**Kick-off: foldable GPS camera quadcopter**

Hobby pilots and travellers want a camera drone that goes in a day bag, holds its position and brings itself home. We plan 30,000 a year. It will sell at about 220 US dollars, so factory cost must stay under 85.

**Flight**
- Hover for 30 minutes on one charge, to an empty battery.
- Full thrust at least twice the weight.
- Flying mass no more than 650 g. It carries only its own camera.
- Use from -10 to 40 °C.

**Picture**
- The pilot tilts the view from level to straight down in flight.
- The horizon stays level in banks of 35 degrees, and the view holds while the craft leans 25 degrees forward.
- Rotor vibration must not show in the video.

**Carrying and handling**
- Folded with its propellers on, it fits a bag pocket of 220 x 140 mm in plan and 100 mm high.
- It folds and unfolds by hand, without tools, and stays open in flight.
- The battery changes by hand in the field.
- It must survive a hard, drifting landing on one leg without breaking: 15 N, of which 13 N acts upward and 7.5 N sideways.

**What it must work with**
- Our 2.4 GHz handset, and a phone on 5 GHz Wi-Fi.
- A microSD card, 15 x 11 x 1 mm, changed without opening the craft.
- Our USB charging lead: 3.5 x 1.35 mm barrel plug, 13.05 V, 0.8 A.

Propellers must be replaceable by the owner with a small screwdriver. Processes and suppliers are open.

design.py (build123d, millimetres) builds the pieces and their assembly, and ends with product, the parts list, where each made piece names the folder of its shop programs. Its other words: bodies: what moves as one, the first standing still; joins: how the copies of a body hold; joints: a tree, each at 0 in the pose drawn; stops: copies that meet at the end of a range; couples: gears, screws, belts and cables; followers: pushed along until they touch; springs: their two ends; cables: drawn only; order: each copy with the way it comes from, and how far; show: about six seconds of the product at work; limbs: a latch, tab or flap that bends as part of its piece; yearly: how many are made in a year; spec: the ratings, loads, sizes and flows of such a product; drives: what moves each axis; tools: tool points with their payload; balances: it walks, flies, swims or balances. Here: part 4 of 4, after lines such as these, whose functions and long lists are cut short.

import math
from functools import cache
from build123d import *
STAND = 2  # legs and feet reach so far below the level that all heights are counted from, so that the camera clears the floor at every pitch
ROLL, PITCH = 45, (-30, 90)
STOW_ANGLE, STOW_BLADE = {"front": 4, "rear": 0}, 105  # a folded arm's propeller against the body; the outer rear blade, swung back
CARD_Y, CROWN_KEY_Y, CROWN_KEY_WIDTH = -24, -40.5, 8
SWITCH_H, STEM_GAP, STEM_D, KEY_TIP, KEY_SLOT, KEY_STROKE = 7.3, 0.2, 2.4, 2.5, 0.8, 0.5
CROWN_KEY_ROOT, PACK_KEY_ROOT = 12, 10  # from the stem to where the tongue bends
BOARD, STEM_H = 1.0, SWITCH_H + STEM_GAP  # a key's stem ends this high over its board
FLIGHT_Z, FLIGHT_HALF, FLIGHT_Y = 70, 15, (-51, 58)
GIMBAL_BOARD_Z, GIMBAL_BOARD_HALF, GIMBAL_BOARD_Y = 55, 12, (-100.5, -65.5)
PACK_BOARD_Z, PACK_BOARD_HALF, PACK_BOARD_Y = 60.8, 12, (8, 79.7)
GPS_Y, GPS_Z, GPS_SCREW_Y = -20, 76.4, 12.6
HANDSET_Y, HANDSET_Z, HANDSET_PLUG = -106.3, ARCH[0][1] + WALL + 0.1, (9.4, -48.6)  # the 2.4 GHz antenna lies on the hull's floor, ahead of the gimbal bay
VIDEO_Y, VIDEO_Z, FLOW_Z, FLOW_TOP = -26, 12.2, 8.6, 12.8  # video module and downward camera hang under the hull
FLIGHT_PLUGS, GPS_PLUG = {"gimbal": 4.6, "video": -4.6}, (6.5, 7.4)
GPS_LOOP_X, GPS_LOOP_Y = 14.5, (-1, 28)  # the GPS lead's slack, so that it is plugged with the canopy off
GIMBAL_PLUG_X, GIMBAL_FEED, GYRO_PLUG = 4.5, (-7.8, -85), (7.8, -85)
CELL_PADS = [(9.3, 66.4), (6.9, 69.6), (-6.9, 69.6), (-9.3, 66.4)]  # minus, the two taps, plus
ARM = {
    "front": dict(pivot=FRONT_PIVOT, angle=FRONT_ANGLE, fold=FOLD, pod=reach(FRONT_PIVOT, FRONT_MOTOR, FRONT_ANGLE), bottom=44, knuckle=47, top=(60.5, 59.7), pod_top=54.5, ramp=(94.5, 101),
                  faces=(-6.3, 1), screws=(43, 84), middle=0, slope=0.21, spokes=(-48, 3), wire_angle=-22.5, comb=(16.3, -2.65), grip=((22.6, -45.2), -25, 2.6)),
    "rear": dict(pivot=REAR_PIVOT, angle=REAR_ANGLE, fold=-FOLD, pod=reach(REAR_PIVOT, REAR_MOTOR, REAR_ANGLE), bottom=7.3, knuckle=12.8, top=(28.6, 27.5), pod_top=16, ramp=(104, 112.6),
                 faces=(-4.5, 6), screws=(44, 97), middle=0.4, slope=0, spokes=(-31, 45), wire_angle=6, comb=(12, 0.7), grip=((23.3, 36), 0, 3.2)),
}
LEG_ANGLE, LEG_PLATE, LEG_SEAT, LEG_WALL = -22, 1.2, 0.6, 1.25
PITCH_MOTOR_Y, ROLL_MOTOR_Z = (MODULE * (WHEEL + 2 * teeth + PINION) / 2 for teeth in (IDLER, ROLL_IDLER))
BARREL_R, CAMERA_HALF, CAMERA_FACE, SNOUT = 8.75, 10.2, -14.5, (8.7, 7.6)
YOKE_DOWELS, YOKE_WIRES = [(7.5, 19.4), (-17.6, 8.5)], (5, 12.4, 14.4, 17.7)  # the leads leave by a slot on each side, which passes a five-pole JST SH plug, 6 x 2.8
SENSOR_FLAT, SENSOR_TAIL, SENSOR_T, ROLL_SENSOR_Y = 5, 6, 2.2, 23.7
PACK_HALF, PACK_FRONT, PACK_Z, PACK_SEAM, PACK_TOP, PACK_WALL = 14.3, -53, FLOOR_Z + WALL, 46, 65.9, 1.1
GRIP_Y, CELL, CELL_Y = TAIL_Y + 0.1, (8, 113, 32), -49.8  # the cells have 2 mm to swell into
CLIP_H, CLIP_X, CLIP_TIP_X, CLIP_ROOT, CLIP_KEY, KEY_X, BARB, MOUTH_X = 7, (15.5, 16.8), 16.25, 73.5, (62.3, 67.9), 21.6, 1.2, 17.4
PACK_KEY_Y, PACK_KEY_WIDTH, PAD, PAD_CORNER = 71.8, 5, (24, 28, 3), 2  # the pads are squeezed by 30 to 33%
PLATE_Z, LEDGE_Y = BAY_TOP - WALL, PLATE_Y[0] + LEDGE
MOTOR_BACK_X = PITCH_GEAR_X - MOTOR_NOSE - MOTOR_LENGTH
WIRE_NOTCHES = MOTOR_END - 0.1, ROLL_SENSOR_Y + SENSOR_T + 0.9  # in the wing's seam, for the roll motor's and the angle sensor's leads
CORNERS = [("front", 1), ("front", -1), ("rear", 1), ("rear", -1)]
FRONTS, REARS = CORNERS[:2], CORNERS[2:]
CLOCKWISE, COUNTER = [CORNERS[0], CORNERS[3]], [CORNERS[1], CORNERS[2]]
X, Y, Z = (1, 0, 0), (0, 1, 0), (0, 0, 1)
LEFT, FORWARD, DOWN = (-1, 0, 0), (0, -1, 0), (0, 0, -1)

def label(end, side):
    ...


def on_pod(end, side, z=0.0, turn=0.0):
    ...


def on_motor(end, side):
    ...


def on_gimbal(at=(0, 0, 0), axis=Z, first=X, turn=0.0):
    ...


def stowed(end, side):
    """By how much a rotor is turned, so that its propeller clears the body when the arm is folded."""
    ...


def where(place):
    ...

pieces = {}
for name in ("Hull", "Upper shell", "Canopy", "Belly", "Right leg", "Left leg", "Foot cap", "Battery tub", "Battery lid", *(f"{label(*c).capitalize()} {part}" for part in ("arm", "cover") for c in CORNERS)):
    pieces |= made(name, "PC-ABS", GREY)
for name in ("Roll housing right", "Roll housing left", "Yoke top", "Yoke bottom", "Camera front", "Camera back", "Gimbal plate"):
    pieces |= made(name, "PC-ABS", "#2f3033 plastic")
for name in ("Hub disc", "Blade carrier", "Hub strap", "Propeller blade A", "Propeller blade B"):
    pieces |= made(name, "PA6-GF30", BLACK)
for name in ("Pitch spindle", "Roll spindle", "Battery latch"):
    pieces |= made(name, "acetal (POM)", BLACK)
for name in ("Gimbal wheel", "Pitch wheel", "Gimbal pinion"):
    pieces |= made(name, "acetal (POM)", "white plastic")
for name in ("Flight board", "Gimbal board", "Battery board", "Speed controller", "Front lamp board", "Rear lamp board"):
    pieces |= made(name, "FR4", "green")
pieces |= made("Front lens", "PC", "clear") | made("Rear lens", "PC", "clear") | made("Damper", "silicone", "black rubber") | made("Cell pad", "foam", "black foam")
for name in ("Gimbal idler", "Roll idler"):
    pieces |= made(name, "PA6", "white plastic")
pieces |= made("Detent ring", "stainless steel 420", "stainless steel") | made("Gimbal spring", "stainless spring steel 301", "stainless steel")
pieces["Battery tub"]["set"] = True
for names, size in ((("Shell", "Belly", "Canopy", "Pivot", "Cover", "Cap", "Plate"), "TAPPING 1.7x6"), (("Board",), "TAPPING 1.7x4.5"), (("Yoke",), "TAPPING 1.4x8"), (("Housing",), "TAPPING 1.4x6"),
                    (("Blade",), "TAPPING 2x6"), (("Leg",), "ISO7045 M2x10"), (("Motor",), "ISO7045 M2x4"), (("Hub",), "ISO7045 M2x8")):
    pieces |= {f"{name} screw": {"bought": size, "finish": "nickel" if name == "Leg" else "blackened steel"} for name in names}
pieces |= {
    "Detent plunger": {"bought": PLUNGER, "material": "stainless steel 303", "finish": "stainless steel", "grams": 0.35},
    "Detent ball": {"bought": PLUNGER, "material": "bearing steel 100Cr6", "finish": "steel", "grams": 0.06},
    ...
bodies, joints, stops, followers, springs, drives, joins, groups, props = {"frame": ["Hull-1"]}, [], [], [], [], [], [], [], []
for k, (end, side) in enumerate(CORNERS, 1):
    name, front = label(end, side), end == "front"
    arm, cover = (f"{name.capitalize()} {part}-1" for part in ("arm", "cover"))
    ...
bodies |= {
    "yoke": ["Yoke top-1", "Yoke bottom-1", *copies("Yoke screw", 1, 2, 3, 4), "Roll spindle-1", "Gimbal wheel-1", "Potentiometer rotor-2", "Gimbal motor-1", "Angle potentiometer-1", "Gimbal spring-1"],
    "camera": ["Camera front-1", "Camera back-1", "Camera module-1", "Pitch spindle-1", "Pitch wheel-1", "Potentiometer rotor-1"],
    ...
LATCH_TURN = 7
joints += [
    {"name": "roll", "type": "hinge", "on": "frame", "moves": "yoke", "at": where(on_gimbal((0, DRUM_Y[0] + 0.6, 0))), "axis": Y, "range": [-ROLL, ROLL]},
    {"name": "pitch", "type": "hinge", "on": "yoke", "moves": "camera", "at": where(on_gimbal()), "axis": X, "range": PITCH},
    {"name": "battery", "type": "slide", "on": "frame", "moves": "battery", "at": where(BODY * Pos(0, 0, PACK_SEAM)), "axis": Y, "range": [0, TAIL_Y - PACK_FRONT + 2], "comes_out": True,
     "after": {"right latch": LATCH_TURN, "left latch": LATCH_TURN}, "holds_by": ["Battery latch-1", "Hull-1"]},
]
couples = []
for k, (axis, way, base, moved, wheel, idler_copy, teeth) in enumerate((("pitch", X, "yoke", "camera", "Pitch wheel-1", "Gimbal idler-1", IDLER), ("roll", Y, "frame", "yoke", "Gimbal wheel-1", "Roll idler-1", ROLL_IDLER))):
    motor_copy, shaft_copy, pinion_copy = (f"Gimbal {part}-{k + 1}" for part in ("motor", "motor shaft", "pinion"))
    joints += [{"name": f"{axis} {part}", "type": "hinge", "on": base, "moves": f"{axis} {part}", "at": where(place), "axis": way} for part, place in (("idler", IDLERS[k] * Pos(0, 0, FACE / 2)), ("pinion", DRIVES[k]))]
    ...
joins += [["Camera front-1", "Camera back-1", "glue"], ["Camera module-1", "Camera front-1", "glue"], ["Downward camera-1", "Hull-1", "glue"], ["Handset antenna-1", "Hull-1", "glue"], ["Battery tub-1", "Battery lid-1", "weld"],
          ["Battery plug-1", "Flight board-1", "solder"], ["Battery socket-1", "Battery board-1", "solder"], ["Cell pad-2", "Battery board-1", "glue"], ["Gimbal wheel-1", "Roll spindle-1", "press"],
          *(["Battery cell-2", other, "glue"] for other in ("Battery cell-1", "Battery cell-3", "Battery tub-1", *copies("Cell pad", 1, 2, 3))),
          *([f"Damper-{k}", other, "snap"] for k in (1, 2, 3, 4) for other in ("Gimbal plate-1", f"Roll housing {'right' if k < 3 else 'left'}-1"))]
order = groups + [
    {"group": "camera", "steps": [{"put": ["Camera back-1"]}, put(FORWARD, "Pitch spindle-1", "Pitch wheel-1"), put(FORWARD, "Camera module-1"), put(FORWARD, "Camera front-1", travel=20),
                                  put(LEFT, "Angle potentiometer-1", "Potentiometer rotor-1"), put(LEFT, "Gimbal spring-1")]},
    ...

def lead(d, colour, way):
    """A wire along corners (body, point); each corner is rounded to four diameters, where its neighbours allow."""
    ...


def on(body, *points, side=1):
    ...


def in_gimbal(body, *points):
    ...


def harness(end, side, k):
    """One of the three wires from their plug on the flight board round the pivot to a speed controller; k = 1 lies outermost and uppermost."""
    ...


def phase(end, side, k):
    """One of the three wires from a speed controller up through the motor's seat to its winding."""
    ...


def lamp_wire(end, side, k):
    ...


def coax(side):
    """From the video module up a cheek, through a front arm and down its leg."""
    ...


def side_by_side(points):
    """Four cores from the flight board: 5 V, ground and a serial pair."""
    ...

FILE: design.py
def gps_loop():
    """From the receiver aft over its socket on the flight board, once round, and into the socket from the front."""
    (x, y), (fore, aft), z = GPS_PLUG, GPS_LOOP_Y, GPS_Z - 1
    return on("frame", (x, GPS_Y + 15.2, z), (x, aft, z), (GPS_LOOP_X, aft, z), (GPS_LOOP_X, fore, PLUG_Z), (x, fore, PLUG_Z), (x, y - 2.6, PLUG_Z))


def down_the_bay(x, *more):
    """From a plug on the gimbal board's rear edge through the notch in the plate."""
    z, y = GIMBAL_BOARD_Z + BOARD + 1.5, GIMBAL_BOARD_Y[1] + 3.6
    return on("frame", (x, GIMBAL_BOARD_Y[1] - 0.7, z), (x, y, z), (x, y, PLATE_Z - 3.3), *more)


def out_of_yoke(side, x, y, z):
    """Up through a slot in the yoke, into the slack loop that lets it roll, and aft past the neck."""
    return in_gimbal("yoke", (side * x, y, z), (side * x, y, 13 + 2 * (YOKE_WIRES[3] - y))) + in_gimbal("frame", (side * (x - 0.6), 27, 15 + YOKE_WIRES[3] - y), (side * (x - 1.4), 35.6, 15 + YOKE_WIRES[3] - y))


def through_wheel(shift):
    """From the camera's board along the pitch axis, aft beside the gears and out of the yoke; two leads lie side by side."""
    return [*in_gimbal("camera", (1.5, -3, shift), (1.5, 0, shift)), *in_gimbal("yoke", (17.4, 0, shift), (17.2, 10, 2.2 + shift), (16.9, 16.3, 3.5 + shift)), *out_of_yoke(1, 10.9 + shift, 16.3, 3.5 + shift)]


POWER_WIRE, FINE_WIRE, RIBBON, COAX, CAMERA_LEAD, PACK_WIRE, LAY, BEND = 1.3, 0.6, 0.7, 0.81, 0.9, 2.6, 1.35, 4
FEED_Z, GYRO_Z = (GIMBAL_BOARD_Z + BOARD + height for height in (2.9, 2.3))  # the mouths of a JST SH and a JST SUR socket
PLUG_Z, VIDEO_PLUG, CELL_END = FLIGHT_Z + BOARD + 1.5, (VIDEO_Y - 17.5, VIDEO_Z + BOARD + 0.8), CELL_Y + CELL[1]

# Supply rails
#   11.4 V, 25 A at most (four motors at full duty on a full pack, and the boards), 6 A in hover: cells -> battery board (30 A fuse, BQ76920, shunt, two transistors, key) -> blades -> flight board's inner layers.
#     The gauge's blade hangs on an optocoupler, so a pack that is switched off feeds nothing.
#   Charging, 13.05 V and 0.8 A from the USB lead: barrel socket -> PTC and a P-channel transistor driven as an ideal diode (20 mV) -> the same fuse and transistors; the BQ76920 balances the cells, and their taps stay inside the case.
#   5 V, 2 A: AP63205 on the flight board, for the video module (0.5 A) and the gimbal board (0.3 A).
#   3.3 V, 0.6 A: AP2112 on the flight board, for controller, sensors, radio and GPS; a second one on the gimbal board; MCP1703 on each speed controller.
# Loads and sensors
#   Each rotor motor (1.4 A from the battery in hover, 6 A at full duty): the speed controller in its arm, by three 24 AWG silicone wires.
#     Three more cross the hinge to a locking plug on the flight board: red and black for power, white for the signal. A slot on each side of the hinge pinches them by 0.1.
#   Each lamp (8 mA): a transistor on the same speed controller, by two fine wires.
#   Pitch and roll motor (0.12 A stalled): a DRV8837 each on the gimbal board, by a twin lead; their potentiometers: its analogue inputs, by a three-way ribbon; the camera's gyro: its I2C port, by four cores.
#   GPS and compass: six-way ribbon to the flight board. Camera, downward camera and both 5 GHz antennas: their own leads to the video module.
#   The handset's antenna: a coaxial lead to the flight board.
#   There is no stop button: the handset disarms the motors, and the battery's key opens its transistors.
cables = []
for end, side in CORNERS:
    cables += [lead(POWER_WIRE, colour, harness(end, side, side * k)) for k, colour in ((1, "red"), (0, "black"), (-1, "white"))]
    cables += [lead(POWER_WIRE, "black", phase(end, side, k)) for k in (1, 0, -1)] + [lead(FINE_WIRE, colour, lamp_wire(end, side, k)) for k, colour in enumerate(("red", "black"))]
cables += [lead(COAX, "grey", coax(side)) for side in (1, -1)]
gimbal_x, video_x = FLIGHT_PLUGS.values()
cables += [
    lead(RIBBON, "white", gps_loop()),
    lead(COAX, "grey", on("frame", (4, HANDSET_Y, HANDSET_Z + 1.05), (11, HANDSET_Y, HANDSET_Z + 1.05), (11, HANDSET_Y, 54), (10.6, -98.5, 60.5), (9, -60, 63.5), (9, -60, PLUG_Z - 0.3), (*HANDSET_PLUG, PLUG_Z - 0.3))),
    *side_by_side([(gimbal_x, FLIGHT_Y[0] + 0.7, PLUG_Z), (gimbal_x, -62, PLUG_Z), (gimbal_x, -62, 64), (GIMBAL_FEED[0], -78, 64), (GIMBAL_FEED[0], GIMBAL_FEED[1] + 0.5, 64), (GIMBAL_FEED[0], GIMBAL_FEED[1] + 0.5, FEED_Z)]),
    *side_by_side([(video_x, FLIGHT_Y[0] + 0.7, PLUG_Z), (video_x, -58, PLUG_Z), (video_x, -58, 42), (-8.6, -57, 32), (-8.6, -57, 16.6), (-8.6, -52, 16.6), (-4.4, -47, VIDEO_PLUG[1]), (-4.4, *VIDEO_PLUG)]),
    lead(CAMERA_LEAD, "black", through_wheel(-0.45) + on("frame", (8, -58.6, 17), (7.6, -52, 17), (2.5, -47, VIDEO_PLUG[1]), (2.5, *VIDEO_PLUG))),
    lead(RIBBON, "yellow", through_wheel(0.45) + on("frame", (6.8, -60, 41), (6.8, -60, 62.4), (GYRO_PLUG[0], -78, 62.4), (*GYRO_PLUG, 62.4), (*GYRO_PLUG, GYRO_Z))),
    lead(RIBBON, "red", down_the_bay(1.5 - GIMBAL_PLUG_X) + (in_gimbal("yoke", (MOTOR_BACK_X, PITCH_MOTOR_Y - 0.5, 0), (-10.2, PITCH_MOTOR_Y - 0.5, 0)) + out_of_yoke(-1, 10.2, 16.8, 3.6))[::-1]),
    lead(RIBBON, "white", down_the_bay(-1 - GIMBAL_PLUG_X) + (in_gimbal("yoke", (-13.6, 5.3, 1.4), (-13.8, 11, 1.4)) + out_of_yoke(-1, 11.4, 15.8, 1.4))[::-1]),
    lead(RIBBON, "red", down_the_bay(GIMBAL_PLUG_X + 1) + in_gimbal("frame", (3, 24, 27.5), (0, WIRE_NOTCHES[0] - 0.4, 27.5), (0, WIRE_NOTCHES[0] - 0.4, ROLL_MOTOR_Z + 1))),
    lead(RIBBON, "white", down_the_bay(GIMBAL_PLUG_X - 2.5) + in_gimbal("frame", *((x, WIRE_NOTCHES[1], z) for x, z in ((1.6, 27.5), (1.6, 22.6), (4, 19.6), (4, 9))), (2.5, ROLL_SENSOR_Y + 1.6, SENSOR_TAIL))),
    lead(0.3, "orange", on("frame", (4, VIDEO_Y + 17, VIDEO_Z + BOARD), (4.5, -7, VIDEO_Z + 2.2), (5, -5, FLOW_TOP))),
]
for (x, y), d, colour, foot in zip(CELL_PADS, (PACK_WIRE, RIBBON, RIBBON, PACK_WIRE), ("black", "blue", "yellow", "red"), (50, 41, 41, 50)):
    cables.append(lead(d, colour, on("battery", (x, CELL_END + d / 2, foot), (x, y, PACK_BOARD_Z - d / 4))))
cables += [lead(PACK_WIRE, "grey", on("battery", (1.5, CELL_END + PACK_WIRE / 2, 39.4), (CELL[0] - 1.5, CELL_END + PACK_WIRE / 2, 39.4), side=side)) for side in (1, -1)]  # the cells in series


def key_limb(name, of, y, root, width, stem_z, top_z):
    """A key on its tongue, with the stem that reaches down to the switch."""
    return {"name": name, "of": of, "box": [[-width / 2 - 0.1, y - root + 0.1, stem_z - 1], [width / 2 + 0.1, y + KEY_TIP + 0.1, top_z + 3]],
            "at": [0, y - root + 0.1, top_z + STAND], "axis": LEFT, "range": [0, round(math.degrees(KEY_STROKE / root), 1)]}


def spin(turns, stow=False):
    return {f"{label(*c)} rotor": 360 * turns * (1 if c in COUNTER else -1) + stow * stowed(*c) for c in CORNERS}


product = {
    "name": "Folding GPS camera quadcopter",
    "yearly": 30000,
    "balances": True,
    "pieces": pieces, "bodies": bodies, "joins": joins, "joints": joints, "stops": stops, "followers": followers, "springs": springs, "couples": couples, "drives": drives, "order": order, "cables": cables,
    "limbs": [{"name": f"{name} latch", "of": "Battery latch-1", "box": [[min(s * 15, s * 24), 50, 40], [max(s * 15, s * 24), CLIP_ROOT - 3, 52]], "at": [s * sum(CLIP_X) / 2, CLIP_ROOT - 3, PACK_SEAM + STAND],
               "axis": [0, 0, -s], "range": [0, LATCH_TURN]} for name, s in (("right", 1), ("left", -1))]
    + [key_limb("crown key", "Canopy-1", CROWN_KEY_Y, CROWN_KEY_ROOT, CROWN_KEY_WIDTH, FLIGHT_Z + BOARD + STEM_H, 81),
       key_limb("battery key", "Battery lid-1", PACK_KEY_Y, PACK_KEY_ROOT, PACK_KEY_WIDTH, PACK_BOARD_Z + BOARD + STEM_H, 78.5)],
    "tools": [{"on": "Camera module-1", "at": where(on_gimbal((0, CAMERA_FACE + 0.3, 0))), "payload_kg": 0}],
    "spec": {"grams": 569, "volts": 11.4, "watts": 68, "run_hours": 0.5, "celsius": [-10, 40],
             "loads": [{"on": "Motor base-3", "newtons": 3.4, "way": Z, "at": where(on_motor("rear", 1))},
                       {"on": "Right leg-1", "newtons": 15, "way": [-0.3, 0.4, 0.87], "at": where(on_pod("front", 1, -STAND, LEG_ANGLE) * Pos(7.5, 0, 0))}]},
    "show": [{"move": {**spin(2), "pitch": PITCH[1]}, "seconds": 1.2, "steady": True}, {"move": {**spin(4), "pitch": PITCH[0], "roll": ROLL / 2}, "seconds": 1.2, "steady": True},
             {"move": {**spin(6), "pitch": 30, "roll": -ROLL / 2}, "seconds": 1.2, "steady": True}, {"move": {**spin(7, stow=True), "pitch": 0, "roll": 0}, "seconds": 0.9},
             {"move": {f"{label(e, s)} blade 2": s * STOW_BLADE for e, s in REARS}, "seconds": 0.3},
             *({"move": {f"{label(e, s)} fold": s * ARM[e]["fold"] for e, s in pair}, "seconds": 0.7} for pair in (REARS, FRONTS))],
}
